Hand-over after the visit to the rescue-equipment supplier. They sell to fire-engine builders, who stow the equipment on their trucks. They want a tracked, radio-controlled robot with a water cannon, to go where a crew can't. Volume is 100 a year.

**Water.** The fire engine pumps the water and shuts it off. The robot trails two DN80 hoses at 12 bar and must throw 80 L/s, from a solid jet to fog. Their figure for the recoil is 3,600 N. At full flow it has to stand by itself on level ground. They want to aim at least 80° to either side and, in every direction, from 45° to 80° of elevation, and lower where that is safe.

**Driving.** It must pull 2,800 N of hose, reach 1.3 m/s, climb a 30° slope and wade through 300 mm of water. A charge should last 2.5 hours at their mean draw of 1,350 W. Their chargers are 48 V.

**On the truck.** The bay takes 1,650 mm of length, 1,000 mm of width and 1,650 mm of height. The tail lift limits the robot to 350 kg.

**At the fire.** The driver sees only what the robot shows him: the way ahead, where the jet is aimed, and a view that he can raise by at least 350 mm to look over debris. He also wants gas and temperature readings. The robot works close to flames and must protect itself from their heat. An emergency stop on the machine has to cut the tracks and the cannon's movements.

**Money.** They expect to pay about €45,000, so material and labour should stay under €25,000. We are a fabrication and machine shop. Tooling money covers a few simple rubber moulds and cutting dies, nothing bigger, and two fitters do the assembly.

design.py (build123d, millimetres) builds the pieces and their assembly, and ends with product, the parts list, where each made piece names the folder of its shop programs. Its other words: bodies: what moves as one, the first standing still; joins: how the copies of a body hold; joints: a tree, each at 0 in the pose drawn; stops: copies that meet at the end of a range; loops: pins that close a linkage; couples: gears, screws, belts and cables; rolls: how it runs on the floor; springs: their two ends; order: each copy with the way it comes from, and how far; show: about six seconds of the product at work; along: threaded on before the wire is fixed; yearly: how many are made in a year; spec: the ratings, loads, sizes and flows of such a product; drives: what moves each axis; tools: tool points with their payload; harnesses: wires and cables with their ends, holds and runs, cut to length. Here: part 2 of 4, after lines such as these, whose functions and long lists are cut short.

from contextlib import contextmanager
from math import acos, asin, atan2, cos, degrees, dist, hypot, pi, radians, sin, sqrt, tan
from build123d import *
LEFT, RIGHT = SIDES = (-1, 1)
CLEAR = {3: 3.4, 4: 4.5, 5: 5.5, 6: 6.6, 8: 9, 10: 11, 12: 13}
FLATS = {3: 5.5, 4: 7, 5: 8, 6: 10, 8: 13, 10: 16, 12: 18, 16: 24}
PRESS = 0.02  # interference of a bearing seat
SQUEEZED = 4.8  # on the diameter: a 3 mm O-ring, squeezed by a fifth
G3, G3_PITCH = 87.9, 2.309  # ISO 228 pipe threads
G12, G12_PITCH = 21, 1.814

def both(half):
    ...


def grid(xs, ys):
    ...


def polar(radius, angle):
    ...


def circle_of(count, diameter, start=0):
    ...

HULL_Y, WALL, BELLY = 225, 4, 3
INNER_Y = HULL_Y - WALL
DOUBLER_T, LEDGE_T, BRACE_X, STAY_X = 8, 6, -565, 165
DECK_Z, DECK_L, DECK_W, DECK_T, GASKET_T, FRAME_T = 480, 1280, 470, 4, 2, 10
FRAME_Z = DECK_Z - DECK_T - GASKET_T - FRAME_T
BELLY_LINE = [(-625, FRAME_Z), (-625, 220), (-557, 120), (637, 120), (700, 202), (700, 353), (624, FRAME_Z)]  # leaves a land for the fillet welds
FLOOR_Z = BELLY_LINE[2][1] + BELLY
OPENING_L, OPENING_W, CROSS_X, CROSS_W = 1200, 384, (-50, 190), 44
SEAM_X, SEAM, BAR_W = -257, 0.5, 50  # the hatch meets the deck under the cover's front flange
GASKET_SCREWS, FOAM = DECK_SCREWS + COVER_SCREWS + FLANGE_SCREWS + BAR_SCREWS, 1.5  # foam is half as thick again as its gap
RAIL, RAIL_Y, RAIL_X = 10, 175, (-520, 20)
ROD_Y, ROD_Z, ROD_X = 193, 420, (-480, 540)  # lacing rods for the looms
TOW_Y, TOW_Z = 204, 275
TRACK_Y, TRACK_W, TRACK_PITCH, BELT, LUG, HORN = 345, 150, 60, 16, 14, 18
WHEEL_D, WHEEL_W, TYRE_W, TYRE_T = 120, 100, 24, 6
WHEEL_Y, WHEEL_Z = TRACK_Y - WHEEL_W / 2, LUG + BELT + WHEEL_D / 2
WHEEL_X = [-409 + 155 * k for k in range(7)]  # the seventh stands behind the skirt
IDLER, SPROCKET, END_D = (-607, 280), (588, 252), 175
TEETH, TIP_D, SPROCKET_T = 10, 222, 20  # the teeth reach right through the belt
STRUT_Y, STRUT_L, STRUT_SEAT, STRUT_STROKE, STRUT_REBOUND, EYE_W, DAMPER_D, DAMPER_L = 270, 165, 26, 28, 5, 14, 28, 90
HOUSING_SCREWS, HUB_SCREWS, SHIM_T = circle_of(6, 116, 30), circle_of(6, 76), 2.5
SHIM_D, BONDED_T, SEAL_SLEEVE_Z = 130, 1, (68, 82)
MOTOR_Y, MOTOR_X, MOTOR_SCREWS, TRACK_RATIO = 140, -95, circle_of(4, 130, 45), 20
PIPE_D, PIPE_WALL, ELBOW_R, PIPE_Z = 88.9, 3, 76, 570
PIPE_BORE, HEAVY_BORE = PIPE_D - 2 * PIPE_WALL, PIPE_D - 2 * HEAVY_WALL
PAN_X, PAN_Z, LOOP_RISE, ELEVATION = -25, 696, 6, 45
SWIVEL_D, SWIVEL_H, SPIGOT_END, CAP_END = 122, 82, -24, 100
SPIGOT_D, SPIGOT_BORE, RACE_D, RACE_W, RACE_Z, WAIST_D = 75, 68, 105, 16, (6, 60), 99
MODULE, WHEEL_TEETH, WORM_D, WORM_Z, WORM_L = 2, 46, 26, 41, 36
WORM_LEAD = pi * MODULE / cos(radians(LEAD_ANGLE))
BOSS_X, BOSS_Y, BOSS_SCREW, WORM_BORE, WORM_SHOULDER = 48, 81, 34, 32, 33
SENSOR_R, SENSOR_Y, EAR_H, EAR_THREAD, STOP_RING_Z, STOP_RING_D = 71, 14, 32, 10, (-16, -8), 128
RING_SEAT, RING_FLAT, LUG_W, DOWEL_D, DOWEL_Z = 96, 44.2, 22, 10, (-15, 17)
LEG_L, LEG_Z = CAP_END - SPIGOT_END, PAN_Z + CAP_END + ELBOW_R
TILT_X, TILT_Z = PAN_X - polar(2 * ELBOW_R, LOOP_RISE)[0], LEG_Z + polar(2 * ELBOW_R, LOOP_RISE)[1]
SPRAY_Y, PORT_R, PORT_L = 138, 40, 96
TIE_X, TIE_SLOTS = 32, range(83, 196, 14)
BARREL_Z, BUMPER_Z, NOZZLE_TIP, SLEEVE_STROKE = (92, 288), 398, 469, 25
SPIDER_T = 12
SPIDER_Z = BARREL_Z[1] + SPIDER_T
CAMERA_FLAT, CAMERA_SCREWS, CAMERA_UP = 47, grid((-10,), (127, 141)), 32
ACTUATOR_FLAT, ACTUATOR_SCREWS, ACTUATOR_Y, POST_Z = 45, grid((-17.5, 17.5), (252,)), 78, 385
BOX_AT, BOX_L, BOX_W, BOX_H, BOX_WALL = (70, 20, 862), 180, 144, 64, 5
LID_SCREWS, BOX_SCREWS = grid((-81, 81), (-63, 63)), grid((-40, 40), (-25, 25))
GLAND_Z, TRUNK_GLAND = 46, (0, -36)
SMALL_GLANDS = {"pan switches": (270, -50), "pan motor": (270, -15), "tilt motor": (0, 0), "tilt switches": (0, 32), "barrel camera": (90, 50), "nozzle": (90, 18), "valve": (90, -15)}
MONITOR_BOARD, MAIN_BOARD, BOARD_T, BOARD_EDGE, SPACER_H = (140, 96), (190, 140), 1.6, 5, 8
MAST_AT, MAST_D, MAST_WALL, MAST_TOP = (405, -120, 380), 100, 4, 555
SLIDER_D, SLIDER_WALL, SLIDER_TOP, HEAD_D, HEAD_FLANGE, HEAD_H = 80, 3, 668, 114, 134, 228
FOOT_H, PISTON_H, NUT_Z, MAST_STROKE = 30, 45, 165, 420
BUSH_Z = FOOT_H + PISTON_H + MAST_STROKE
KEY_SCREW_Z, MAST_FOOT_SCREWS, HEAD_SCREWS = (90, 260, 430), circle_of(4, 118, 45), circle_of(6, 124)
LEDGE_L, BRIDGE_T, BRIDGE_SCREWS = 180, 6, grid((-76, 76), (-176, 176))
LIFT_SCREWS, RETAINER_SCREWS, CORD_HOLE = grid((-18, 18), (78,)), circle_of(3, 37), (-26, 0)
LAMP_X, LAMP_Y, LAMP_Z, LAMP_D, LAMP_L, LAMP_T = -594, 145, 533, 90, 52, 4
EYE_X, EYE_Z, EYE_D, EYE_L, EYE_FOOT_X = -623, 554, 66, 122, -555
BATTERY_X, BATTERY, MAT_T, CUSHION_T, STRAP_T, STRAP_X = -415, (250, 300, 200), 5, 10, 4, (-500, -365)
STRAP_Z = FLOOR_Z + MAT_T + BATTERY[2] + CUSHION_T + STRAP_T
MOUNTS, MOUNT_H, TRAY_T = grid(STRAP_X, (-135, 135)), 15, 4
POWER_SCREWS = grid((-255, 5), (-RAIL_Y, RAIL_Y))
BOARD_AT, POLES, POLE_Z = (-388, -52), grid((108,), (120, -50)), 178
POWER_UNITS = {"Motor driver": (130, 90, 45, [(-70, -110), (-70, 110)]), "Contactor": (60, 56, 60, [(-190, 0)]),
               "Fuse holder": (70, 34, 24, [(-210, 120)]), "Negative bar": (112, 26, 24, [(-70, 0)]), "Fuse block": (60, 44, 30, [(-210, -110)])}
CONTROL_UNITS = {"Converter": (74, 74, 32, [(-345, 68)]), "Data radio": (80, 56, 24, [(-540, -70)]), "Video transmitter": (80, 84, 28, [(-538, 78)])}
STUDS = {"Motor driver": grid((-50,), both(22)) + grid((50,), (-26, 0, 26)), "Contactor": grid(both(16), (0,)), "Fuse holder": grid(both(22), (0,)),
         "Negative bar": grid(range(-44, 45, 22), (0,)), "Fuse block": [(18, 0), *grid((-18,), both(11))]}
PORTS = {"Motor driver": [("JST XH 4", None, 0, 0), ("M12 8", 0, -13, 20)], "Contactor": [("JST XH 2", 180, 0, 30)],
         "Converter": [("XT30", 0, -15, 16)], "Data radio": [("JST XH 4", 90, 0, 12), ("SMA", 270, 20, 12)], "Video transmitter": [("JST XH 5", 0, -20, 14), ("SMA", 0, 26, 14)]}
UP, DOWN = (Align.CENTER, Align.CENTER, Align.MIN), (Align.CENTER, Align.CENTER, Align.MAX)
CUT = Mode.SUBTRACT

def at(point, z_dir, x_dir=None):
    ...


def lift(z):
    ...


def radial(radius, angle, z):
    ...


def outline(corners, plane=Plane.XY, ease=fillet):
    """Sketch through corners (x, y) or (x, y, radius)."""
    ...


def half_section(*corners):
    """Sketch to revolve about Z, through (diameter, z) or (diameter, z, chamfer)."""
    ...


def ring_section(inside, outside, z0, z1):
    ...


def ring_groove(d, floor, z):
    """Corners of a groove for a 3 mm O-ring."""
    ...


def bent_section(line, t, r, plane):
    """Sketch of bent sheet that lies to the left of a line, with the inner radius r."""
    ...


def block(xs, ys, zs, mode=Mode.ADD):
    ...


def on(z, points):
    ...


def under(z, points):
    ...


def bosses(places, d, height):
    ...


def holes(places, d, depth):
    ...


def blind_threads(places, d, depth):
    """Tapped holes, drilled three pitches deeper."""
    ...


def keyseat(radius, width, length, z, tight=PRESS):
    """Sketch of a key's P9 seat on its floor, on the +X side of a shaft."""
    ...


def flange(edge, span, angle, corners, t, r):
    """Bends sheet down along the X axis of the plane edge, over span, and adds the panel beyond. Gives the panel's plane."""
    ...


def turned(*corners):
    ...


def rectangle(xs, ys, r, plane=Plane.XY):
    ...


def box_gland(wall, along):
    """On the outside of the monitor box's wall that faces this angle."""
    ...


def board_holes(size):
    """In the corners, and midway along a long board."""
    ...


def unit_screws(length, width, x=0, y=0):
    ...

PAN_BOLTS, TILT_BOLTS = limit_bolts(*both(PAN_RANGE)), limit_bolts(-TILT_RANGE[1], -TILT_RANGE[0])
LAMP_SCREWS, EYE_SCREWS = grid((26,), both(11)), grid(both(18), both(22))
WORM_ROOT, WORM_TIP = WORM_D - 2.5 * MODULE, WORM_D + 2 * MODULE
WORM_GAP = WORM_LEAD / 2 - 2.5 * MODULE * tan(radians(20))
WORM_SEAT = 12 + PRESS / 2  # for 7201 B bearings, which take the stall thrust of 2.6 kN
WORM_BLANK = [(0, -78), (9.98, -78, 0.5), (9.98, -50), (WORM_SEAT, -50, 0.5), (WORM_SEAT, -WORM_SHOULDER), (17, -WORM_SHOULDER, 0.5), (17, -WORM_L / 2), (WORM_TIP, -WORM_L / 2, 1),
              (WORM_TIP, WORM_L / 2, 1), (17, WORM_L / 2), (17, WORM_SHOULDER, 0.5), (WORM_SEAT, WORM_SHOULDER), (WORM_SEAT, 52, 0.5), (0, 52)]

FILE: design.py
def make_worm():
    """Single start, right-handed; the motor's tang enters the slot in its +Z end."""
    out = WORM_TIP / 2 + 0.3
    flank = WORM_GAP / 2 + (out - WORM_ROOT / 2) * tan(radians(20))
    with BuildPart() as groove:
        with BuildLine() as path:
            Helix(WORM_LEAD, WORM_LEAD, WORM_D / 2)
        sweep(outline([(WORM_ROOT / 2, -WORM_GAP / 2), (out, -flank), (out, flank), (WORM_ROOT / 2, WORM_GAP / 2)], Plane.XZ), path.line, is_frenet=True)
    with BuildPart() as worm:
        revolve(Rot(0, 0, 50) * half_section(*WORM_BLANK))
        for k in range(-4, 4):
            with Locations((0, 0, k * WORM_LEAD)):
                add(groove.part, mode=CUT)
        block(both(7), both(2), (45, 52), CUT)
        block((4, 6), both(5), (-78, -60), CUT)  # flat for the knob's set screw
    return worm.part


def eared_flange(plane=Plane.XY):
    with BuildSketch(plane) as sketch:
        RectangleRounded(2 * BOSS_SCREW + 14, 38, 8)
        with Locations(*grid(both(BOSS_SCREW), (0,))):
            Circle(CLEAR[5] / 2, mode=CUT)
    return sketch.sketch


def make_worm_cover():
    with BuildPart() as cover:
        extrude(eared_flange(), 6)
        holes([(0, 0, 6)], 13, 6)
    return cover.part


def make_seal_ring():
    """Holds the worm's outer bearing ring with 0.1 of end float, and carries the shaft seal."""
    return turned((22, 0, 0.3), (WORM_BORE - 0.05, 0, 0.3), (WORM_BORE - 0.05, 4.9, 0.3), (22, 4.9, 0.3))


def stop_ring(bolts):
    """Keyed by the spigot's flat. The switches see the bolt on each lug, and then the housing's dowel meets the lug."""
    t = STOP_RING_Z[1] - STOP_RING_Z[0]
    with BuildSketch() as seat:
        Circle(RING_SEAT / 2 + 0.15)
        add(outline([(RING_FLAT + 0.1, -25), (50, -25), (50, 25), (RING_FLAT + 0.1, 25)]), mode=CUT)
    with BuildPart() as ring:
        with BuildSketch():
            Circle(STOP_RING_D / 2)
            for x, y in bolts:
                SlotCenterPoint((0.75 * x, 0.75 * y), (x, y), LUG_W)
            add(seat.sketch, mode=CUT)
        extrude(amount=t)
        holes(on(t, bolts), 6, t)
        holes([radial(STOP_RING_D / 2, a, t / 2) for a in RING_SCREWS], 4, 18)
    return ring.part


RING_SCREWS = (-45, 45)


def make_pan_stop_ring():
    return stop_ring(PAN_BOLTS)


def make_tilt_stop_ring():
    return stop_ring(TILT_BOLTS)


# ---------------------------------------------------------------- nozzle and cooling spray
def make_barrel():
    z0, z1 = BARREL_Z
    with BuildPart() as barrel:
        revolve(half_section((G3, z0), (104, z0, 2), (104, 148), (88, 160), (88, 230), (102, 236), (102, 267.5, 1), (82, 267.5), (82, 272), (85, 272), (85, z1, 1.4),
                             (74, z1), (74, 215), (78, 215), (78, 119), (89, 119), (89, 114), (G3, 114)))
        block(both(30), (-60, -CAMERA_FLAT), (120, 156), CUT)
        block(both(30), (ACTUATOR_FLAT, 60), (228, 268), CUT)
        blind_threads([at((x, -CAMERA_FLAT, z), (0, -1, 0)) for x, z in CAMERA_SCREWS], 4, 5)
        blind_threads([at((x, ACTUATOR_FLAT, z), (0, 1, 0)) for x, z in ACTUATOR_SCREWS], 4, 7)
    return barrel.part


def make_vane():
    """Two of these, slotted into each other, take the swirl out of the water."""
    with BuildPart() as vane:
        extrude(rectangle(both(39), both(49.5), 1), 1, both=True)
        block(both(1.05), (0, 50), both(1), CUT)
    return vane.part


def make_spider():
    with BuildPart() as spider:
        with BuildSketch() as sketch:
            Circle(35)
            Circle(11, mode=CUT)
            with PolarLocations(25, 3):
                Rectangle(40, 8, mode=CUT)
            fillet(sketch.vertices(), 3)
        Cylinder(41.2, SPIDER_T, align=UP)
        extrude(sketch.sketch, SPIDER_T, mode=CUT)
        holes([(0, 0, SPIDER_T)], 10.2, SPIDER_T)
    return spider.part


def make_baffle():
    """Leaves a ring gap of 1,630 mm2 in the nozzle: 80 L/s at 12 bar."""
    return turned((0, 272), (10, 272, 1), (10, SPIDER_Z), (18, SPIDER_Z, 0.5), (18, 416), (76, 445.5), (76, 450, 1), (0, 450))


def make_nozzle_body():
    return turned((86.8, 268, 0.5), (100, 268, 1), (100, 282), (94, 282), (94, 290), (102, 290), (102, 313, 0.5), (90, 313), (90, 400), (85.4, 400), (85.4, 404.2), (90, 404.2),
                  (90, 433), (88, 436), (80, 436), (62, 425), (62, 390), (74, 360), (74, SPIDER_Z), (82.8, SPIDER_Z), (82.8, 289), (86, 289), (86, 284), (85, 284), (85, 272), (86.8, 272))


def make_nozzle_sleeve():
    with BuildPart() as sleeve:
        revolve(half_section((103, 311, 0.5), (110, 311), (126, 332), (126, BUMPER_Z), (120, BUMPER_Z), (120, NOZZLE_TIP, 0.5), (114, NOZZLE_TIP), (92, 458), (92, 435), (90.2, 432),
                             (90.2, 313 + SLEEVE_STROKE, 1.5), (103, 313 + SLEEVE_STROKE)))
        block(both(20), (62, 64), (POST_Z - 10, POST_Z + 10), CUT)
        blind_threads([radial(62, 90, POST_Z)], 6, 11)
    return sleeve.part


def make_nozzle_bumper():
    """A boot with six broad lugs."""
    length = NOZZLE_TIP + 3 - BUMPER_Z
    with BuildPart() as valley:
        revolve(ring_section(129, 150, 0, length), revolution_arc=26)
    with BuildPart() as bumper:
        revolve(half_section((120.1, 0), (130, 0), (142, 10), (142, length, 3), (120.1, length)))
        with PolarLocations(0, 6, 17):
            add(valley.part, mode=CUT)
    return bumper.part


def make_camera_plate():
    with BuildPart() as plate:
        extrude(outline([(-18, 121, 3), (24, 121, 3), (24, 90, 3), (52, 90, 3), (52, 148, 3), (-18, 148, 3)]), 4)
        holes(on(4, CAMERA_SCREWS + grid((CAMERA_UP + 6,), (98, 110))), CLEAR[4], 4)
    return plate.part


def make_spray_stem():
    with BuildPart() as stem:
        revolve(half_section((14, -13), (G12, -13, 1.3), (G12, -3), (18.2, -3), (18.2, 0), (30, 0, 0.5), (30, 34), (38, 36), (38, 46), (30, 48), (30, 54), (46, 56), (46, 64),
                             (30, 68), (24, 68), (24, 86), (9.4, 86), (9.4, 89), (12, 89), (12, 101, 1.2), (0, 101), (0, 83.2), (14, 79)))
        holes([radial(12, 60 * k, 75) for k in range(6)], 4, 7)
    return stem.part


def make_spray_cap():
    """Turns the six jets down into an umbrella over the robot."""
    return turned((56, -13), (60, -13), (60, 4), (50, 10), (22, 10), (22, 15, 1), (12, 15), (12, 0), (30, 0))


def make_box_arm():
    with BuildPart() as arm:
        x0, x1 = PAN_X + PIPE_D / 2, BOX_AT[0] - 5
        extrude(outline([(x0, ELBOW_R + 4), (x1, 20), (x1, 100), (x0, 150)]), 5)
    return arm.part


def make_tie_plate():
    """Under the loop pipe; each cable is tied to a bridge between two slots."""
    with BuildPart() as plate:
        extrude(rectangle((-6, TIE_X + 10), (ELBOW_R + 2, ELBOW_R + LEG_L), 4), -2)
        with BuildSketch():
            with Locations(*grid((TIE_X,), TIE_SLOTS)):
                SlotOverall(10, 4)
        extrude(amount=-2, mode=CUT)
    return plate.part


def make_box_plate():
    with BuildPart() as plate:
        extrude(rectangle((-52, 84), both(36), 5), -5)
        holes(BOX_SCREWS, 5, 5)
    return plate.part


def box_room():
    """The monitor box's pocket, round a screw post in each corner."""
    x, y, post = BOX_L / 2 - BOX_WALL, BOX_W / 2 - BOX_WALL, 10.5
    corner = [(x, y - post, 6.5), (x - post, y - post, 3.5), (x - post, y, 6.5)]
    return outline([(sx * u, sy * v, r) for sx, sy in ((1, 1), (-1, 1), (-1, -1), (1, -1)) for u, v, r in corner[::sx * sy]])


def box_outline():
    return rectangle(both(BOX_L / 2), both(BOX_W / 2), 11)


def make_monitor_box():
    with BuildPart() as box:
        extrude(box_outline(), BOX_H)
        extrude(Pos(0, 0, BOX_WALL) * box_room(), BOX_H, mode=CUT)
        blind_threads(on(BOX_H, LID_SCREWS), 4, 10)
        holes(on(BOX_WALL, BOX_SCREWS), CLEAR[5], BOX_WALL)
        holes(on(BOX_WALL, board_holes(MONITOR_BOARD)), 3, BOX_WALL)
        holes([box_gland(*g) for g in SMALL_GLANDS.values()], 12, BOX_WALL + 1)
        holes([box_gland(*TRUNK_GLAND)], 16, BOX_WALL + 1)
    return box.part


def make_box_lid():
    with BuildPart() as lid:
        extrude(box_outline(), 3)
        holes(on(3, LID_SCREWS), CLEAR[4], 3)
    return lid.part


def make_box_gasket():
    with BuildPart() as gasket:
        extrude(box_outline(), FOAM)
        extrude(rectangle(both(BOX_L / 2 - 6), both(BOX_W / 2 - 6), 30), FOAM, mode=CUT)
        holes(on(FOAM, LID_SCREWS), 8.2, FOAM)
    return gasket.part


def bare_board(size):
    with BuildPart() as board:
        Box(*size, BOARD_T, align=UP)
        holes(on(BOARD_T, board_holes(size)), 3.2, BOARD_T)
    return board.part


def make_monitor_board():
    return bare_board(MONITOR_BOARD)


def make_main_board():
    return bare_board(MAIN_BOARD)


# ---------------------------------------------------------------- mast
MAST_BORE, SLIDER_BORE, TUBE_PLAY = MAST_D - 2 * MAST_WALL, SLIDER_D - 2 * SLIDER_WALL, 0.8  # play on the drawn tubes' own faces
MAST_SEAT, SLIDER_SEAT, MOUTH = MAST_BORE + 0.6, SLIDER_BORE + 0.6, 1.4  # their ends are bored
GUARD_D, GUARD_WALL, GUARD_Z = 25, 1.5, (NUT_Z + 8, 635)
FOOT_SCREW_Z, BUSH_SCREW_Z, PISTON_PIN_Z, HEAD_SCREW_Z = 20, MAST_TOP - 12, FOOT_H + 127, SLIDER_TOP - 10
SCREW_ANGLES, BUSH_RING_Z, HEAD_RING_Z = (60, 180, 300), BUSH_Z + 14, -20


def sealed_end(bore, seat, z0, step, z1):
    """Corners of a tube's bored top. The screw holes lie in a wider mouth, so the O-ring passes them free and then meets a cone."""
    return [(seat + MOUTH + 1, z1), (seat + MOUTH, z1 - 0.5), (seat + MOUTH, step + 2.5), (seat, step), (seat, z0), (bore, z0)]


MAST_ENDS = {"top": sealed_end(MAST_BORE, MAST_SEAT, BUSH_Z - 0.5, BUSH_SCREW_Z - 12, MAST_TOP),
             "bottom": [(MAST_SEAT + 1, 10), (MAST_SEAT, 10.5), (MAST_SEAT, FOOT_H + 0.5), (MAST_BORE, FOOT_H + 0.5)]}
SLIDER_END = sealed_end(SLIDER_BORE, SLIDER_SEAT, SLIDER_TOP - 28, HEAD_SCREW_Z - 6.5, SLIDER_TOP)


def round_mast(d, z):
    return [radial(d / 2, a + 30, z) for a in SCREW_ANGLES]


def make_mast_bridge():
    with BuildPart() as bridge:
        extrude(rectangle(both(LEDGE_L / 2), both(188), 6), -BRIDGE_T)
        extrude(rectangle(both(55), (10, 150), 15), -BRIDGE_T, mode=CUT)
        holes(BRIDGE_SCREWS, CLEAR[6], BRIDGE_T)
        with Locations((0, MAST_AT[1])):
            holes([(0, 0)], 20, BRIDGE_T)
            holes([CORD_HOLE], 16, BRIDGE_T)
            holes(MAST_FOOT_SCREWS, 6, BRIDGE_T)
            holes(LIFT_SCREWS, CLEAR[5], BRIDGE_T)
    return bridge.part


def make_mast_foot():
    with BuildPart() as foot:
        revolve(half_section((22, 0), (132, 0, 0.5), (132, 10, 0.5), (MAST_SEAT - 0.2, 10), (MAST_SEAT - 0.2, FOOT_H, 1), (28 - PRESS, FOOT_H, 0.5), (28 - PRESS, FOOT_H - 8), (22, FOOT_H - 8)))
        blind_threads(on(FOOT_H, RETAINER_SCREWS), 4, 8)
        holes(on(10, MAST_FOOT_SCREWS), CLEAR[6], 10)
        holes([(*CORD_HOLE, FOOT_H)], 14, FOOT_H)
        blind_threads(round_mast(MAST_SEAT - 0.2, FOOT_SCREW_Z), 5, 10)
    return foot.part


def make_bearing_retainer():
    """Keeps the lead screw's bearing in the foot when the mast is drawn down."""
    with BuildPart() as ring:
        revolve(ring_section(24, 46, 0, 2))
        holes(on(2, RETAINER_SCREWS), CLEAR[4], 2)
    return ring.part


def make_mast_tube():
    with BuildPart() as mast:
        revolve(half_section(*MAST_ENDS["bottom"][::-1], (MAST_D, 10), (MAST_D, MAST_TOP), *MAST_ENDS["top"]))
        holes(round_mast(MAST_D, FOOT_SCREW_Z), CLEAR[5], MAST_WALL + 1)
        holes(round_mast(MAST_D, BUSH_SCREW_Z), 4, MAST_WALL + 1)
        holes([radial(MAST_D / 2, 0, z) for z in KEY_SCREW_Z], CLEAR[4], MAST_WALL + 1)
    return mast.part


def make_mast_key():
    back = sqrt(MAST_BORE ** 2 / 4 - 25)
    with BuildPart() as key:
        block((back - 5, back), both(5), (FOOT_H + 1, BUSH_Z - 1))
        holes([radial(back, 0, z) for z in KEY_SCREW_Z], 4, 5)
    return key.part


def make_mast_bush():
    d, bore, top, step = MAST_SEAT - 0.2, SLIDER_D + TUBE_PLAY, MAST_TOP + 12, BUSH_SCREW_Z - 8
    with BuildPart() as bush:
        revolve(half_section((bore, BUSH_Z, 0.5), (d, BUSH_Z, 1), *ring_groove(d, MAST_SEAT - SQUEEZED, BUSH_RING_Z), (d, step), (d + MOUTH, step + 1), (d + MOUTH, MAST_TOP), (MAST_D + 5, MAST_TOP),
                             (MAST_D + 5, top, 1.5), (bore, top, 0.5), (bore, top - 3), (88, top - 3), (88, top - 8), (bore, top - 8)))
        holes(round_mast(d + MOUTH, BUSH_SCREW_Z), 4.2, 8)  # the tips of the tube's screws stand in these as pins
    return bush.part


NUT_SCREWS = circle_of(4, 38, 45)


def make_mast_piston():
    d, step = SLIDER_BORE - TUBE_PLAY, FOOT_H + PISTON_H
    with BuildPart() as piston:
        revolve(half_section((62, FOOT_H, 0.5), (MAST_BORE - TUBE_PLAY, FOOT_H, 1), (MAST_BORE - TUBE_PLAY, step, 0.5), (d, step), (d, NUT_Z, 1), (28.2, NUT_Z, 0.5), (28.2, NUT_Z - 16), (62, NUT_Z - 16)))
        block((40.3, 50), both(5.15), (FOOT_H, step), CUT)
        holes(on(NUT_Z, NUT_SCREWS), 5, 16)
        holes([(CORD_HOLE[0] - 2, 0, NUT_Z)], 6, 16)
        blind_threads(round_mast(d, PISTON_PIN_Z), 4, 8)
    return piston.part


def make_mast_slider():
    with BuildPart() as slider:
        revolve(half_section((SLIDER_BORE, FOOT_H + PISTON_H), (SLIDER_D, FOOT_H + PISTON_H), (SLIDER_D, SLIDER_TOP), *SLIDER_END))
        holes(round_mast(SLIDER_D, PISTON_PIN_Z), 4, SLIDER_WALL + 1)
        holes(round_mast(SLIDER_D, HEAD_SCREW_Z), CLEAR[5], SLIDER_WALL + 1)
    return slider.part


def make_screw_guard():
    """Rides on the nut and encloses the lead screw. The camera's cable is tied to it before the slider goes on."""
    with BuildPart() as guard:
        revolve(ring_section(GUARD_D - 2 * GUARD_WALL, GUARD_D, *GUARD_Z))
    return guard.part


def make_guard_flange():
    with BuildPart() as collar:
        revolve(half_section((GUARD_D + 0.2, 0), (47, 0, 0.3), (47, 10, 0.3), (GUARD_D + 0.2, 10, 0.5)))
        holes(on(10, NUT_SCREWS), CLEAR[5], 10)
    return collar.part


def make_head_plate():
    d = SLIDER_SEAT - 0.2
    with BuildPart() as plate:
        revolve(half_section((60, -26, 0.5), (d, -26, 1), *ring_groove(d, SLIDER_SEAT - SQUEEZED, HEAD_RING_Z), (d, -15), (d + MOUTH, -13.5), (d + MOUTH, 0), (HEAD_FLANGE, 0, 1), (HEAD_FLANGE, 14, 0.5),
                             (86, 14), (86, 11.6), (60, 11.6, 0.5)))
        holes(on(14, HEAD_SCREWS), 5, 14)
        holes(round_mast(d + MOUTH, HEAD_SCREW_Z - SLIDER_TOP), 5, 9)
    return plate.part


# ---------------------------------------------------------------- brackets and trays
def make_lamp_bracket():
    high = LAMP_Z - DECK_Z
    with BuildPart() as bracket:
        extrude(bent_section([(0, high + 8), (0, 0), (36, 0)], LAMP_T, LAMP_T, Plane.XZ), 20, both=True)
        holes(on(LAMP_T, LAMP_SCREWS), CLEAR[5], LAMP_T)
        holes([at((LAMP_T, y, high - 4), (1, 0, 0)) for y in both(11)], CLEAR[5], LAMP_T)
        holes([at((LAMP_T, 0, high - 22), (1, 0, 0))], 12, LAMP_T)
    return bracket.part


def make_camera_bracket():
    half, high = EYE_D / 2 + 4, EYE_Z - DECK_Z
    with BuildPart() as bracket:
        extrude(bent_section([(-half, high - 8), (-half, 0), (half, 0), (half, high - 8)], 2, 2, Plane.YZ), 30, both=True)
        flange(Plane((-30, 0, 2), (0, 1, 0), (0, 0, 1)), both(half - 5), -90, [(half - 5, 34), (5 - half, 34)], 2, 2)
        holes(on(2, EYE_SCREWS), CLEAR[5], 2)
        holes([at((x, s * half, high - 20), (0, s, 0)) for x in both(15) for s in SIDES], CLEAR[5], 2)
    return bracket.part


def make_battery_strap():
    y, foot = BATTERY[1] / 2 + 1, FLOOR_Z + RAIL
    half = [(y + 36, foot), (y, foot), (y, STRAP_Z - STRAP_T)]
    with BuildPart() as strap:
        extrude(bent_section([(-u, v) for u, v in half] + half[::-1], STRAP_T, STRAP_T, Plane.YZ), 15, both=True)
        holes(on(foot + STRAP_T, grid((0,), both(RAIL_Y))), 7, STRAP_T)
        holes(on(STRAP_Z, grid((0,), both(MOUNTS[1][1]))), 4, STRAP_T)
    return strap.part


def make_battery_pad():
    with BuildPart() as pad:
        extrude(rectangle(both(15), both(105), 3), MAT_T)
    return pad.part


def make_strap_pad():
    """Closed-cell foam that the strap squeezes onto the battery."""
    with BuildPart() as pad:
        extrude(rectangle(both(15), both(120), 3), FOAM * CUSHION_T)
    return pad.part


def unit_holes(units):
    return [p for length, width, _, places in units.values() for x, y in places for p in unit_screws(length, width, x, y)]


def make_power_tray():
    with BuildPart() as tray:
        extrude(rectangle((-270, RAIL_X[1]), both(186), 6), -TRAY_T)
        holes(POWER_SCREWS, CLEAR[6], TRAY_T)
        holes(unit_holes(POWER_UNITS), 4, TRAY_T)
    return tray.part


def make_control_tray():
    with BuildPart() as tray:
        extrude(rectangle((-595, -290), both(150), 6), -TRAY_T)
        holes(MOUNTS, CLEAR[4], TRAY_T)
        holes(unit_holes(CONTROL_UNITS), 4, TRAY_T)
        with Locations(BOARD_AT):
            holes(board_holes(MAIN_BOARD), 3, TRAY_T)
    return tray.part


# ---------------------------------------------------------------- standard parts
def hexagon(flats, z=0):
    with BuildSketch(Plane.XY.offset(z)) as sketch:
        RegularPolygon(flats / 2, 6, major_radius=False)
    return sketch.sketch


def make_screw(kind, d, length):
    with BuildPart() as screw:
        revolve(half_section((0, -length), (d, -length, 0.4), (d, 0), (0, 0)))
        if kind == "Hex bolt":
            extrude(hexagon(FLATS[d]), 0.65 * d)
        elif kind == "Set screw":
            extrude(hexagon(d / 2), -d / 2, mode=CUT)
        elif kind == "Cap screw":
            revolve(half_section((0, 0), (1.5 * d + 1, 0), (1.5 * d + 1, d, d / 10), (0, d)))
            extrude(hexagon(0.8 * d, d), -d / 2, mode=CUT)
        else:
            revolve(outline([(0, 0), (0.88 * d, 0), (0.88 * d, 0.55 * d, 0.48 * d), (0, 0.55 * d)], Plane.XZ))
            extrude(hexagon(0.6 * d, 0.55 * d), -d / 3, mode=CUT)
    return screw.part


def make_shoulder_screw(d, length, thread, reach):
    with BuildPart() as screw:
        revolve(half_section((0, -reach), (thread, -reach, 0.6), (thread, 0), (d - 0.02, 0), (d - 0.02, length), (1.6 * d, length), (1.6 * d, length + 0.7 * d, 0.6), (0, length + 0.7 * d)))
        extrude(hexagon(d / 2, length + 0.7 * d), -0.4 * d, mode=CUT)
    return screw.part


def make_nut(d, flats, height, collar=0):
    with BuildPart() as nut:
        extrude(hexagon(flats), height)
        if collar:
            revolve(half_section((0, height), (0.94 * flats, height), (0.8 * flats, height + collar), (0, height + collar)))
        holes([(0, 0, height + collar)], d, height + collar)
    return nut.part


def make_o_ring(bore, cord):
    with BuildPart() as ring:
        Torus((bore + cord) / 2, cord / 2)
    return ring.part


def make_circlip(groove, outside, t):
    with BuildPart() as clip:
        revolve(ring_section(groove, outside, 0, t))
        block((0, -outside), both(1.5), (0, t), CUT)
    return clip.part


def make_race(d, split):
    return turned((d, 0), (split, 0), (split, 5), (split + 6, 5), (split + 6, RACE_W - 5), (split, RACE_W - 5), (split, RACE_W), (d, RACE_W))


def make_key(seat, height):
    with BuildPart() as key:
        extrude(keyseat(*seat, tight=0), height)
    return key.part


def make_grease_nipple():
    with BuildPart() as nipple:
        revolve(half_section((0, -5), (6, -5, 0.5), (6, 3), (4.6, 5), (4.6, 6), (6.5, 7.5), (6.5, 10, 1.8), (0, 10)))
        extrude(hexagon(7), 3)
    return nipple.part


def make_gland(d, flats, height, bore):
    with BuildPart() as gland:
        revolve(half_section((0, -8), (d, -8), (d, 5.5), (flats + 1.8, 5.5), (flats + 1.8, height - 6), (d, height), (0, height)))
        extrude(hexagon(flats), 3.5)
        holes([(0, 0, height)], bore, height + 8)
    return gland.part


def make_hull_vent():
    """Lets the sealed hull breathe as it warms and cools, and as the mast rises."""
    with BuildPart() as vent:
        revolve(half_section((0, -10), (12, -10, 0.8), (12, 0), (17, 0), (17, 8, 1), (0, 8)))
        extrude(hexagon(18), 4)
    return vent.part


def make_cable_clip(d):
    """P-clip; the cable runs along Y."""
    with BuildPart() as clip:
        block((-5, d / 2 + 7), both(5), (0, 2))
        holes([(0, 0, 2)], CLEAR[4], 2)
        with Locations(at((d / 2 + 7, -5, d / 2 + 2), (0, 1, 0))):
            Cylinder(d / 2 + 2, 10, align=UP)
            Cylinder(d / 2, 10, align=UP, mode=CUT)
    return clip.part


def make_board_spacer():
    with BuildPart() as spacer:
        extrude(hexagon(5.5), SPACER_H)
        Cylinder(1.5, 4, align=DOWN)
        holes([(0, 0, SPACER_H)], 3, 6)
    return spacer.part


def make_rubber_mount():
    return turned((0, -8), (4, -8), (4, 0), (15, 0), (15, MOUNT_H), (4, MOUNT_H), (4, MOUNT_H - 6), (0, MOUNT_H - 6))


def make_elbow(angle):
    """Starts at the origin along +Z and turns toward +X."""
    with BuildPart() as elbow:
        with BuildSketch():
            Circle(PIPE_D / 2)
            Circle(HEAVY_BORE / 2, mode=CUT)
        revolve(axis=Axis((ELBOW_R, 0, 0), (0, 1, 0)), revolution_arc=angle)
    return elbow.part


# ---------------------------------------------------------------- bought units
def track_loop(out):
    """Sketch of the track's run, this far outside the wheels."""
    wheels = [(IDLER, END_D / 2), ((WHEEL_X[0], WHEEL_Z), WHEEL_D / 2), ((WHEEL_X[-1], WHEEL_Z), WHEEL_D / 2), (SPROCKET, END_D / 2)]
    pairs = list(zip(wheels, wheels[1:] + wheels[:1]))
    normals = [degrees(atan2(b[1] - a[1], b[0] - a[0]) - acos((ra - rb) / dist(a, b))) for (a, ra), (b, rb) in pairs]
    with BuildSketch() as sketch:
        with BuildLine():
            for ((a, ra), (b, rb)), before, after in zip(pairs, normals[-1:] + normals, normals):
                arc = [Vector(a) + Vector(polar(ra + out, before + k * ((after - before) % 360) / 2)) for k in range(3)]
                ThreePointArc(*arc)
                Line(arc[2], Vector(b) + Vector(polar(rb + out, after)))
        make_face()
    return sketch.sketch


def make_track():
    """Lies in the XY plane. A window for a sprocket tooth stands at the rearmost point."""
    line = track_loop(BELT / 2).wire()
    count = round(line.length / TRACK_PITCH)
    start = line.param_at_point((SPROCKET[0] + (END_D + BELT) / 2, SPROCKET[1], 0))

    def stations(phase):
        """Along the pitch line, Y pointing outward."""
        for k in range(count):
            u = (start + (k + phase) / count) % 1
            point, way = line.position_at(u), line.tangent_at(u)
            way = way if way.cross(point - Vector(0, SPROCKET[1])).Z > 0 else -way
            yield at(point, (0, 0, 1), way)

    half = TRACK_W / 2
    with BuildPart() as lug:
        extrude(outline([(-16, BELT / 2 - 3), (16, BELT / 2 - 3), (10, BELT / 2 + LUG), (-10, BELT / 2 + LUG)]), 29, both=True)
    with BuildPart() as horn:
        extrude(outline([(-14, 2 - BELT / 2), (14, 2 - BELT / 2), (7, -BELT / 2 - HORN), (-7, -BELT / 2 - HORN)]), 5, both=True)
    with BuildPart() as track:
        extrude(track_loop(BELT) - track_loop(0), half, both=True)
        with Locations(*[s * Pos(0, 0, z) for phase, z in ((0.5, half - 30), (0, 30 - half)) for s in stations(phase)]):
            add(lug.part)
        with Locations(*[s * Pos(0, 0, z) for s in stations(0.5) for z in both(19)]):
            add(horn.part)
        with Locations(*stations(0)):
            Box(30, BELT + 8, SPROCKET_T + 6, mode=CUT)
        block(both(DECK_L), (-LUG, 0), both(TRACK_W), CUT)  # the lugs flatten on the ground
    return track.part


def strut_eye(length):
    for s in SIDES:
        block(both(12), (s * EYE_W / 2, s * 12), (-12, length), CUT)
    holes([at((0, EYE_W / 2, 0), (0, 1, 0))], 10.1, EYE_W)


def make_strut_tube():
    """The damper's sealed, oil-filled body, threaded M28x1.5 for the spring's nut."""
    d, head = DAMPER_D, DAMPER_L - 8
    with BuildPart() as body:
        revolve(half_section((0, -11), (22, -11, 3), (22, 13), (d, 13, 1), (d, DAMPER_L, 1), (10.1, DAMPER_L), (10.1, head), (22, head), (22, 20), (0, 20)))
        strut_eye(13)
    return body.part


def make_strut_rod():
    """With spring seat and bump rubber. Its piston meets the body's head at full rebound."""
    seat, rubber, piston = STRUT_SEAT - 3, STRUT_L - DAMPER_L - STRUT_STROKE, STRUT_L - DAMPER_L + 8 + STRUT_REBOUND
    with BuildPart() as rod:
        revolve(half_section((0, -11), (22, -11, 3), (22, seat), (45, seat, 0.5), (45, STRUT_SEAT, 0.5), (29, STRUT_SEAT), (29, 30), (24, 30), (24, rubber, 2), (10, rubber),
                             (10, piston), (21.9, piston), (21.9, piston + 8), (0, piston + 8)))
        strut_eye(seat)
    return rod.part


CROWN_Z = MOTOR_Y - INNER_Y + 16.3  # face of the reducer's crown wheel


def make_reducer_case():
    """On the sprocket's axis; z = 0 is the hull's inner face, and the motor lies toward -X."""
    face = at((MOTOR_X, 0, MOTOR_Y - INNER_Y), (-1, 0, 0), (0, 1, 0))
    with BuildPart() as case:
        extrude(rectangle(both(68), both(68), 26), -135)
        extrude(rectangle(both(55), both(55), 8, Plane(face)), -32)
        holes([(0, 0)], 90.1, 12)
        holes([(0, 0)], 55.2, 124.1)
        holes([(0, 0, CROWN_Z + 16.1)], 110, 16.2)
        holes(HOUSING_SCREWS, 8, 16)
        with Locations(face):
            holes([(0, 0)], 95, 4)
            holes([(0, 0)], 32.2, 66.6)
            holes([(0, 0, -19.9)], 42.2, 12.2)
            holes(MOTOR_SCREWS, 8, 16)
    return case.part


def make_reducer_output():
    with BuildPart() as sleeve:
        revolve(half_section((35, -124), (55, -124), (55, CROWN_Z), (108, CROWN_Z), (108, CROWN_Z + 16), (55, CROWN_Z + 16), (55, -16), (35, -16)))
        block((0, 20.8), both(5), (-124, -16), CUT)
    return sleeve.part


def make_reducer_input():
    with BuildPart() as pinion:
        revolve(half_section((19, -5), (32, -5), (32, -20), (42, -20), (42, -32), (32, -32), (32, -66.5), (0, -66.5), (0, -42), (19, -42)))
        block((0, 12.3), both(3), (-42, -5), CUT)
    return pinion.part


MOTOR_SOCKET, MOTOR_LEADS, LIFT_SOCKET, HEAD_SOCKET = (68, -18, 158), (68, 12, 158), at((-26, 52, -17), (-1, 0, 0), (0, 1, 0)), at((-20, 0, 0), (0, 0, -1), (0, 1, 0))


def make_motor_stator():
    """Flange, stator, brake and encoder cover, with a box on its +X side for the leads and the signal socket."""
    with BuildPart() as motor:
        extrude(rectangle(both(55), both(55), 8), 12)
        revolve(half_section((0, -3), (94.95, -3), (94.95, 12), (104, 12), (104, 160, 2), (96, 160), (96, 205, 2), (70, 205), (70, 232, 4), (0, 232)))
        block((40, 82), both(31), (126, 158))
        socket_mouth(Pos(*MOTOR_SOCKET), "M12 8")
        revolve(half_section((0, -3), (20.4, -3), (20.4, 24), (57, 24), (57, 146), (20.4, 146), (20.4, 220), (0, 220)), mode=CUT)
        holes(on(12, MOTOR_SCREWS), CLEAR[8], 12)
    return motor.part


def make_motor_rotor():
    with BuildPart() as rotor:
        revolve(half_section((0, -38), (18.98, -38, 1), (18.98, -4), (20, -4), (20, 25), (56, 25), (56, 145), (20, 145), (20, 219), (0, 219)))
        block((0, 12), both(2.99), (-35, -8))
    return rotor.part


def make_gearmotor(length):
    with BuildPart() as motor:
        extrude(eared_flange(), 6)
        revolve(half_section((22, -5), (WORM_BORE - 0.05, -5), (WORM_BORE - 0.05, 6), (37, 6), (37, 10), (54, 10, 1), (54, length - 80), (56, length - 80), (56, length, 3), (0, length),
                             (0, 30), (12.4, 30), (12.4, 5), (22, 5)))
        holes([(0, 0, 5)], 22, 5)
        holes([(0, 0, 6)], 12.4, 1)
    return motor.part


def make_gearmotor_shaft():
    with BuildPart() as shaft:
        bosses([(0, 0, 4.5)], 12, 25)
        block(both(5.5), both(1.97), (-2.5, 4.5))
    return shaft.part


def make_hand_knob():
    with BuildPart() as knob:
        revolve(half_section((10, 0), (22, 0), (22, 16), (48, 20), (48, 32, 3), (0, 32), (0, 19), (10, 19)))
        holes(on(32, circle_of(6, 56)), 16, 17)
        holes([radial(11, 0, 8)], 5, 7)
    return knob.part


def make_proximity_switch():
    with BuildPart() as switch:
        bosses([(0, 0, -35.3)], 8, 48.8)  # screwed in to 0.8 from the limit bolts' heads
        extrude(hexagon(12), 4)
    return switch.part


def make_v_ring():
    return turned((86, 0), (114, 0), (118, 9), (110, 9), (102, 4), (86, 4))


def make_actuator_case():
    with BuildPart() as case:
        block(both(22), (ACTUATOR_FLAT, ACTUATOR_FLAT + 4), (240, 264))
        block(both(10), (ACTUATOR_FLAT, ACTUATOR_Y), (240, 264))
        bosses([(0, ACTUATOR_Y, 236)], 26, 110)
        bosses([at((0, ACTUATOR_Y, 279), (-1, 0, 0))], 44, 56)
        holes([(0, ACTUATOR_Y, 340)], 16.4, SLEEVE_STROKE + 6)
        holes([(0, ACTUATOR_Y, 346)], 10.2, 6)
        holes([at((x, ACTUATOR_FLAT + 4, z), (0, 1, 0)) for x, z in ACTUATOR_SCREWS], CLEAR[4], 4)
    return case.part


def make_actuator_rod():
    with BuildPart() as rod:
        bosses([(0, ACTUATOR_Y, 334)], 16, 6)
        bosses([(0, ACTUATOR_Y, 340)], 10, 38)
        block(both(8), (62, ACTUATOR_Y + 5), (POST_Z - 9, POST_Z + 8))
        holes([radial(ACTUATOR_Y + 5, 90, POST_Z)], CLEAR[6], 22)
    return rod.part

def make_check_valve():
    """G3 female to G3 male, with its two flaps open."""
    with BuildPart() as valve:
        revolve(half_section((G3, 0), (98, 0, 1), (98, 14), (94, 16), (94, 36), (98, 38), (98, 52, 1), (G3, 52), (G3, 68, 1), (76, 68), (76, 23), (G3, 23)))
        block(both(3), both(39), (28, 60))
    return valve.part


def make_hose_coupling():
    with BuildPart() as coupling:
        revolve(half_section((G3, 0), (100, 0, 1), (100, 26), (104, 26), (104, 38, 2), (88, 38), (88, 30), (76, 30), (76, 17), (G3, 17)))
        for s in SIDES:
            block(both(12), (s * 45, s * 50), (36, 48))  # claws of the DN80 coupling
            block(both(12), (s * 42, s * 50), (44, 48))
    return coupling.part


def make_coupling_guard():
    return turned((100, 4), (116, 4, 4), (116, 26, 4), (100, 26))


def valve_body(length):
    extrude(hexagon(30), length)
    holes([(0, 0, length)], 14, length)
    holes([(0, 0, length), at((0, 0, 0), (0, 0, -1))], G12, 13.5)


def make_spray_valve():
    with BuildPart() as valve:
        valve_body(70)
        bosses([radial(10, 0, 36)], 32, 30)
        bosses([radial(40, 0, 36)], 48, 42)
        bosses([radial(82, 0, 36)], 16, 6)
    return valve.part


def make_drain_cock():
    with BuildPart() as cock:
        valve_body(44)
        bosses([radial(12, 0, 22)], 10, 12)
        block((24, 28), both(5), (4, 40))
    return cock.part


def make_lift_motor():
    """Worm gearmotor; z = 0 is its mounting face."""
    with BuildPart() as motor:
        extrude(outline([(-17, -24, 8), (26, -24, 8), (26, 88, 4), (-26, 88, 4), (-26, 30), (-17, 20)]), -34)
        bosses([at((0, 88, -22), (0, 1, 0))], 40, 80)
        holes([(0, 0)], 18.4, 30)
        holes(LIFT_SCREWS, 5, 12)
        socket_mouth(LIFT_SOCKET, "JST XH 5")
    return motor.part


def make_lift_output():
    with BuildPart() as sleeve:
        revolve(ring_section(10, 18, -29.5, -0.5))
        block((4, 6), both(4), (-29.5, -0.5))
    return sleeve.part


def make_lead_screw():
    with BuildPart() as screw:
        revolve(half_section((0, -30), (9.98, -30, 0.5), (9.98, 12), (12, 12, 0.5), (12, FOOT_H - 9.1), (11.5, FOOT_H - 9.1), (11.5, FOOT_H - 8), (WORM_SEAT, FOOT_H - 8),
                             (WORM_SEAT, FOOT_H), (16, FOOT_H), (16, NUT_Z + MAST_STROKE + 25, 1), (0, NUT_Z + MAST_STROKE + 25)))
        block((3.98, 6), both(5), (-30, 0), CUT)
    return screw.part


def make_lead_nut():
    with BuildPart() as nut:
        revolve(half_section((16.1, -16), (28, -16), (28, 0), (48, 0), (48, 8), (16.1, 8)))
        holes(on(8, NUT_SCREWS), CLEAR[5], 8)
    return nut.part


def make_coiled_cord():
    height = NUT_Z - 16 - FOOT_H - 5
    with BuildPart() as cord:
        with BuildLine() as path:
            Helix(height / 12, height, -CORD_HOLE[0], center=(0, 0, 2.5))
        with BuildSketch(Plane(path.line @ 0, z_dir=path.line % 0)):
            Circle(2.5)
        sweep(is_frenet=True)
    return cord.part


def make_head_base():
    with BuildPart() as base:
        revolve(half_section((0, 0), (HEAD_FLANGE, 0), (HEAD_FLANGE, 12, 1), (HEAD_D - 4, 12), (HEAD_D - 4, 58), (HEAD_D, 60), (HEAD_D, 74, 1), (40.2, 74), (40.2, 40), (0, 40)))
        holes(on(12, HEAD_SCREWS), CLEAR[5], 12)
        socket_mouth(HEAD_SOCKET, "JST XH 4")
    return base.part


def make_head_dome():
    r = HEAD_D / 2
    with BuildPart() as dome:
        revolve(outline([(0, 40.2), (20, 40.2), (20, 75), (r, 75), (r, HEAD_H, r - 4), (0, HEAD_H)], Plane.XZ))
        for y in both(31):
            block(both(r), (y - 0.75, y + 0.75), (110, HEAD_H), CUT)  # seams beside the tilting band
        revolve(outline([(0, 100), (r - 2, 100), (r - 2, HEAD_H - 2, r - 6), (0, HEAD_H - 2)], Plane.XZ))
        screws = [radial(r, angle, HEAD_H - drop) for angle in both(90) for drop in (56, 104)]
        holes(screws, 8, 3)
        bosses([screw * lift(-3) for screw in screws], 5.5, 2.4)
        with BuildSketch(Plane.YZ.offset(12 - r)):
            with Locations((0, HEAD_H - 68)):
                SlotOverall(84, 56, rotation=90)
        extrude(amount=-14, mode=CUT)
        bosses([radial(r - 12, 180, HEAD_H - 62)], 36, 4)
        holes([radial(r - 8, 180, HEAD_H - 62)], 28, 2)
    return dome.part


def make_lamp():
    """Shines along +Z; z = 0 is its back."""
    with BuildPart() as lamp:
        revolve(half_section((0, 0), (62, 0), (LAMP_D - 6, 14), (LAMP_D - 6, 30), (LAMP_D, 30), (LAMP_D, LAMP_L, 3), (72, LAMP_L), (72, LAMP_L - 6), (0, LAMP_L - 6)))
        holes(under(0, grid((-4,), both(11))), 5, 10)
        bosses(under(0, [(-22, 0)]), 10, 10)
    return lamp.part


def make_lamp_lens():
    with BuildPart() as lens:
        Cylinder(36, 3, align=UP)
        with Locations(*on(3, [(0, 0), *circle_of(6, 44)])):
            Cone(10, 5, 2.5, align=UP)
    return lens.part


def make_front_camera():
    """Looks along +Z; z = 0 is its front."""
    d, mid = EYE_D, EYE_X - EYE_FOOT_X
    with BuildPart() as camera:
        revolve(half_section((0, -EYE_L - 14), (14, -EYE_L - 14), (14, -EYE_L), (d, -EYE_L, 4), (d, -18), (d + 8, -18), (d + 8, 0, 2), (56, 0), (56, -8), (0, -8)))
        for z in (-62, -80, -112):
            revolve(ring_section(d - 2, d + 6, z, z + 8))
        block((-28, -12), both(d / 2 + 2), (mid - 24, mid + 24))
        for s in SIDES:
            block((-40, -6), (s * (d / 2 + 2), s * 40), (mid - 32, mid + 32), CUT)
        holes([at((-20, s * (d / 2 + 2), mid + z), (0, s, 0)) for z in both(15) for s in SIDES], 5, 10)
    return camera.part


def make_barrel_camera():
    """Lies along the barrel; its foot is toward +Y."""
    with BuildPart() as camera:
        revolve(half_section((0, 62), (14, 62), (14, 74), (58, 74, 4), (58, 86), (66, 86), (66, 96), (60, 96), (60, 152), (0, 152)))
        block((-4, 16), (20, 38), (92, 116))
        holes([at((6, 38, z), (0, 1, 0)) for z in (98, 110)], 4, 8)
    return camera.part


def make_camera_hood():
    return turned((60, 118), (68, 118, 1), (68, 162, 2), (54, 162), (54, 155), (60, 155))


def make_window():
    with BuildPart() as glass:
        Cylinder(28, 3, align=UP)
    return glass.part


def make_aerial(coil, top):
    return turned((0, -14), (16, -14), (16, 0), (24, 0), (24, 22, 2), (18, 22), (18, 56), (22, 56), (22, 72), (9, 84), (9, 150), (5, 160), (5, coil - 20), (12, coil - 18),
                  (12, coil + 18), (4, coil + 22), (4, top - 6), (6, top - 6), (6, top), (0, top))


def make_gas_sensor():
    with BuildPart() as sensor:
        revolve(half_section((0, -14), (16, -14), (16, 0), (36, 0), (36, 50), (56, 56), (56, 106), (88, 106), (88, 116), (70, 121), (0, 121)))
        socket_mouth(*under(-14, [(0, 0)]), "M8 3")
    return sensor.part


def make_mast_grommet():
    return turned((MAST_D - 2, -DECK_T - 2), (MAST_D + 12, -DECK_T - 2, 1), (MAST_D + 12, -DECK_T), (MAST_D + 8, -DECK_T), (MAST_D + 8, 0), (MAST_D + 14, 0), (MAST_D + 12, 2), (MAST_D - 2, 4))


def make_conduit_elbow():
    """M20 at its foot; the conduit leaves along -Y."""
    with BuildPart() as elbow:
        revolve(half_section((15, -10), (20, -10), (20, 0), (34, 0), (34, 5), (15, 5)))
        with BuildSketch(Plane.XY.offset(5)):
            Circle(14)
            Circle(9.5, mode=CUT)
        revolve(axis=Axis((0, -22, 5), (1, 0, 0)), revolution_arc=90)
        with Locations(at((0, -22, 27), (0, -1, 0))):
            bosses([(0, 0)], 30, 14)
            holes([(0, 0, 14)], 17, 14)
    return elbow.part


def make_battery():
    """Its two handles and its poles lie sunk in the lid."""
    length, width, height = BATTERY
    with BuildPart() as battery:
        extrude(rectangle(both(length / 2), both(width / 2), 10), height)
        block((POLES[0][0] - 18, length), both(width), (POLE_Z, height), CUT)
        bosses(on(POLE_Z, POLES), 20, 4)
        bosses(on(POLE_Z, POLES), 8, 18)
        for s in SIDES:
            block((-68, 33), (s * 55, s * 135), (height - 35, height), CUT)
            bosses([at((-68, s * 95, height - 8), (1, 0, 0))], 14, 101)
    return battery.part


def port_place(size, angle, along, z):
    length, width, height = size[:3]
    return lift(height) if angle is None else Rot(0, 0, angle) * at(((width if angle % 180 else length) / 2, along, z), (1, 0, 0), (0, 1, 0))


def socket_mouth(place, plug):
    with Locations(place):
        if plug.startswith("JST"):
            Box(2.5 * int(plug[-1]) + 2.6, 6, 5.5, align=DOWN, mode=CUT)
        elif plug == "XT30":
            Box(10.4, 5.4, 6, align=DOWN, mode=CUT)
        else:
            r, depth = {"M12": (6, 9), "M8": (4, 7), "SMA": (3.2, 4)}[plug.split()[0]]
            Cylinder(r, depth, align=DOWN, mode=CUT)
            Cylinder(r - 2, depth, align=DOWN)


def make_unit(name):
    """A cased unit on a base with two screw holes."""
    length, width, height, _ = size = {**POWER_UNITS, **CONTROL_UNITS}[name]
    with BuildPart() as unit:
        extrude(rectangle(both(length / 2 + 13), both(width / 2), 3), 4)
        extrude(rectangle(both(length / 2), both(width / 2), 3), height)
        holes(on(4, unit_screws(length, width)), CLEAR[4], 4)
        if name in STUDS:
            bosses(on(height, STUDS[name]), 13, 3)
            bosses(on(height, STUDS[name]), 6, 18)
        else:
            with Locations((0, 0, height)):
                with GridLocations(0, width / 7, 1, 6):
                    Box(length, 4, 10, mode=CUT)
        for plug, *where in PORTS.get(name, ()):
            socket_mouth(port_place(size, *where), plug)
    return unit.part


def panel_flange(span, width):
    extrude(rectangle(both(span + 8), both(width / 2), 8), 5)
    holes(on(5, grid(both(span), (0,))), CLEAR[5], 5)


def make_isolator():
    with BuildPart() as switch:
        panel_flange(35, 62)
        bosses([(0, 0, -36)], 50, 50)
        block(both(6), both(24), (14, 32))
        bosses(under(-36, grid(both(14), (0,))), 13, 3)
        bosses(under(-36, grid(both(14), (0,))), 6, 16)
    return switch.part


def make_charge_socket():
    with BuildPart() as socket:
        panel_flange(23, 40)
        bosses([(0, 0, -24)], 29, 44)
    return socket.part


def make_stop_button():
    return turned((0, -42), (20, -42), (20, -16), (22, -16), (22, 0), (30, 0), (30, 8), (20, 8), (20, 18), (40, 18), (40, 28, 4), (0, 28))


# ---------------------------------------------------------------- where each copy goes, in the order of assembly
# Screws, studs and axles are set in a sealing threadlocker. Pipe threads take anaerobic sealant, which also keeps barrel and valves turned as drawn.
PLACES, BODIES, JOINS, STEPS = {}, {"hull": []}, [], [[]]
JOINTS, STOPS, LOOPS, COUPLES, SPRINGS, DRIVES = [], [], [], [], [], []
ABOVE, BELOW, FRONT, REAR = (0, 0, 1), (0, 0, -1), (-1, 0, 0), (1, 0, 0)


def point(place, *local):
    return [round(v, 4) for v in (place * Pos(*(local or (0, 0, 0)))).position]


def way(place, *local):
    return [round(v, 6) for v in (place * Pos(*(local or ABOVE))).position - place.position]


def new(piece, place, body="hull"):
    PLACES.setdefault(piece, []).append(place)
    BODIES.setdefault(body, []).append(f"{piece}-{len(PLACES[piece])}")
    return BODIES[body][-1]


def step(names, source=None, travel=60, **words):
    STEPS[-1].append({"put": names, **({"from": source, "travel": travel} if source else {}), **words})
    return names


def put(piece, place, body="hull", travel=60, source=None, **words):
    """One copy; it comes in along its own Z unless told otherwise."""
    source = None if {"path", "in_place"} & set(words) else source or way(place)
    return step([new(piece, place, body)], source, travel, **words)[0]


def put_all(piece, place, points, body="hull", travel=40):
    return step([new(piece, place * Pos(*p), body) for p in points], way(place), travel)


def put_unit(parts, source=None, travel=60, **words):
    return step([new(*part) for part in parts], source, travel, **words)


def put_bearing(size, place, inner, outer, source, travel):
    return put_unit([(f"Bearing {size} inner ring", place, inner), (f"Bearing {size} outer ring", place, outer)], source, travel)


@contextmanager
def group(name, source=None, travel=60, **words):
    STEPS.append([])
    yield
    steps = STEPS.pop()
    STEPS[-1].append({"group": name, "steps": steps})
    step(["@" + name], source, travel, **words)


def join(how, first, *others):
    JOINS.extend([first, other, how] for other in others)
    return first


def joint(name, kind, on_body, place, limits=None, axis=None, **words):
    """The joint has the name of the body that it moves."""
    JOINTS.append({"name": name, "type": kind, "on": on_body, "moves": name, "at": point(place), "axis": axis or way(place), **({"range": limits} if limits else {}), **words})
    return name


def outward(s, x, y, z):
    return at((x, s * y, z), (0, s, 0), (1, 0, 0))


def upright(s, x, y, z, t):
    """A plate drawn in X and Z that lies from y to y + t on that side."""
    return Pos(x, y + t if s > 0 else -y, z) * Rot(90, 0, 0)


FLIP, ACROSS, HERE = Rot(180, 0, 0), (0, -1, 0), Location()
NAME = {LEFT: "left", RIGHT: "right"}
DECK, MAST, PAN = lift(DECK_Z), Pos(*MAST_AT), Pos(PAN_X, 0, PAN_Z)
TILT = at((TILT_X, ELBOW_R - SPIGOT_END, TILT_Z), (0, 1, 0), ABOVE)
BARREL = Pos(TILT_X, 0, TILT_Z) * Rot(0, ELEVATION - 90, 0)
CORD_SLEEVE = MAST * Pos(CORD_HOLE[0] - 2, 0, NUT_Z - 16)
BOX = at(BOX_AT, REAR, (0, 1, 0))
SPRAY_VALVE = at((PAN_X, SPRAY_Y, LEG_Z + PORT_R + PORT_L - 13), ABOVE, ACROSS)
BARREL_CAMERA = BARREL * Pos(CAMERA_UP, -CAMERA_FLAT - 42, 0)
FRONT_CAMERA = at((EYE_X, 0, EYE_Z), FRONT, ABOVE)
LAMPS = {s: at((LAMP_X + LAMP_L, s * LAMP_Y, LAMP_Z), FRONT, ABOVE) for s in SIDES}
MOTORS = {s: at((SPROCKET[0] + MOTOR_X, s * MOTOR_Y, SPROCKET[1]), FRONT, ABOVE) for s in SIDES}


def weld_hull():
    """MIG fillet welds, watertight all round."""
    belly = put("Hull belly", HERE)
    for x in STRAP_X:
        join("weld", put("Floor rib", Pos(BATTERY_X + (BATTERY[0] / 2 + 4) * (1 if x > BATTERY_X else -1), 0, FLOOR_Z), travel=400), belly)
    sides = []
    for s in SIDES:
        join("weld", put("Floor rail", Pos(0, s * RAIL_Y, FLOOR_Z), travel=400), belly)
        join("weld", put("Tow lug", upright(s, BELLY_LINE[4][0], TOW_Y, TOW_Z, 8), source=REAR), belly)
        side = join("weld", put("Hull side", upright(s, 0, INNER_Y, 0, WALL), source=(0, s, 0)), belly)
        facing = Rot(0, 0, 90 - 90 * s)
        for piece in ("Pivot doubler", "Post doubler"):
            join("weld", put(piece, upright(s, 0, INNER_Y - DOUBLER_T, 0, DOUBLER_T), source=ABOVE, travel=360), side)
        join("weld", put("Ledge", Pos(MAST_AT[0], s * INNER_Y, MAST_AT[2] - BRIDGE_T) * facing, source=(0, -s, 0)), side)
        join("weld", put("Bar rest", Pos(SEAM_X, s * INNER_Y, FRAME_Z) * facing, source=ABOVE), side)
        stays = [join("weld", put("Rod stay", outward(s, x, INNER_Y, ROD_Z) * FLIP), side) for x in both(STAY_X)]
        join("weld", put("Lacing rod", Pos(sum(ROD_X) / 2, s * ROD_Y, ROD_Z) * facing, source=(0, -s, 0)), side, *stays)
        join("weld", put("Idler pad", outward(s, IDLER[0], HULL_Y, IDLER[1])), side)
        sides.append(side)
    join("weld", put("Crossmember", outward(RIGHT, BRACE_X, -INNER_Y, IDLER[1]), path=[[-12, 0, 0], [0, 0, 220]]), *sides)  # braces the idler pads against the tracks' pull
    members = [join("weld", put("Crossmember", outward(RIGHT, x, -INNER_Y, FRAME_Z - 15), source=ABOVE), *sides) for x in CROSS_X]
    join("weld", put("Top frame", lift(FRAME_Z)), belly, *sides, *members)


def fit_drive(s):
    track, rotor = f"{NAME[s]} track", f"{NAME[s]} rotor"
    axle, motor, out, inward = outward(s, SPROCKET[0], HULL_Y, SPROCKET[1]), MOTORS[s], (0, s, 0), (0, -s, 0)
    _, output, pinion = put_unit([("Reducer case", axle * lift(-WALL)), ("Reducer output", axle * lift(-WALL), track), ("Reducer input", motor, rotor)],
                                 path=[[0, -66 * s, 0], [-70, 0, 0], [0, 0, 320]])
    with group(f"{NAME[s]} final drive", out, 110):
        housing = put("Drive housing", axle)
        put("Housing shim", axle, source=inward)
        put("O-ring 130x3", axle * lift(SHIM_T / 2), source=inward)
        first = put_bearing(6208, axle * lift(-9), track, "hull", inward, 30)
        shaft = put("Drive shaft", axle, track, 180)
        second = put_bearing(6208, axle * lift(50), track, "hull", out, 100)
        join("press", housing, first[1], second[1], put("Drive seal", axle * lift(70), travel=80))
        join("press", shaft, first[0], second[0])
        join("snap", put("Circlip 40", axle * lift(-10.8), track, 90, inward), shaft)
        put("O-ring 40x3", axle * lift(SEAL_SLEEVE_Z[0] + 2.1), track, 80)
        put("Seal sleeve", axle, track, 80)
        for key in ("Key 10x8x50", "Key 12x8x45"):
            join("press", put(key, axle, track, 20, REAR), shaft)
    put_all("Bonded washer M8", axle * lift(13), HOUSING_SCREWS, travel=110)
    put_all("Cap screw M8x30", axle * lift(13 + BONDED_T), HOUSING_SCREWS, travel=110)
    with group(f"{NAME[s]} sprocket", out, 90):
        put("Sprocket hub", axle, track)
        put("Sprocket", axle * lift(110), track)
        put_all("Cap screw M8x30", axle * lift(110 + SPROCKET_T), HUB_SCREWS, track)
    put("Hub washer", axle * lift(135), track)
    put("Hex bolt M12x30", axle * lift(140), track)
    by = put_unit([("Motor stator", motor), ("Motor rotor", motor, rotor)], path=[[-42, 0, 0], [0, -45 * s, 0], [0, 0, 300]])
    step([new("Cap screw M8x25", motor * Pos(*p, 12)) for p in MOTOR_SCREWS], path=[[-250, 0, 0], [0, -20 * s, 0], [0, 0, 300]])
    joint(track, "hinge", "hull", axle, axis=ACROSS)
    joint(rotor, "hinge", "hull", motor)
    COUPLES.append({"follows": rotor, "drive": track, "ratio": s * TRACK_RATIO, "between": [pinion, output], "unit": True})
    DRIVES.append({"joint": track, "by": by, "rated": 86, "peak": 215, "speed": 912, "brake": True})  # 4.8 and 12 N m x 20 x 0.9; 1.52 m/s
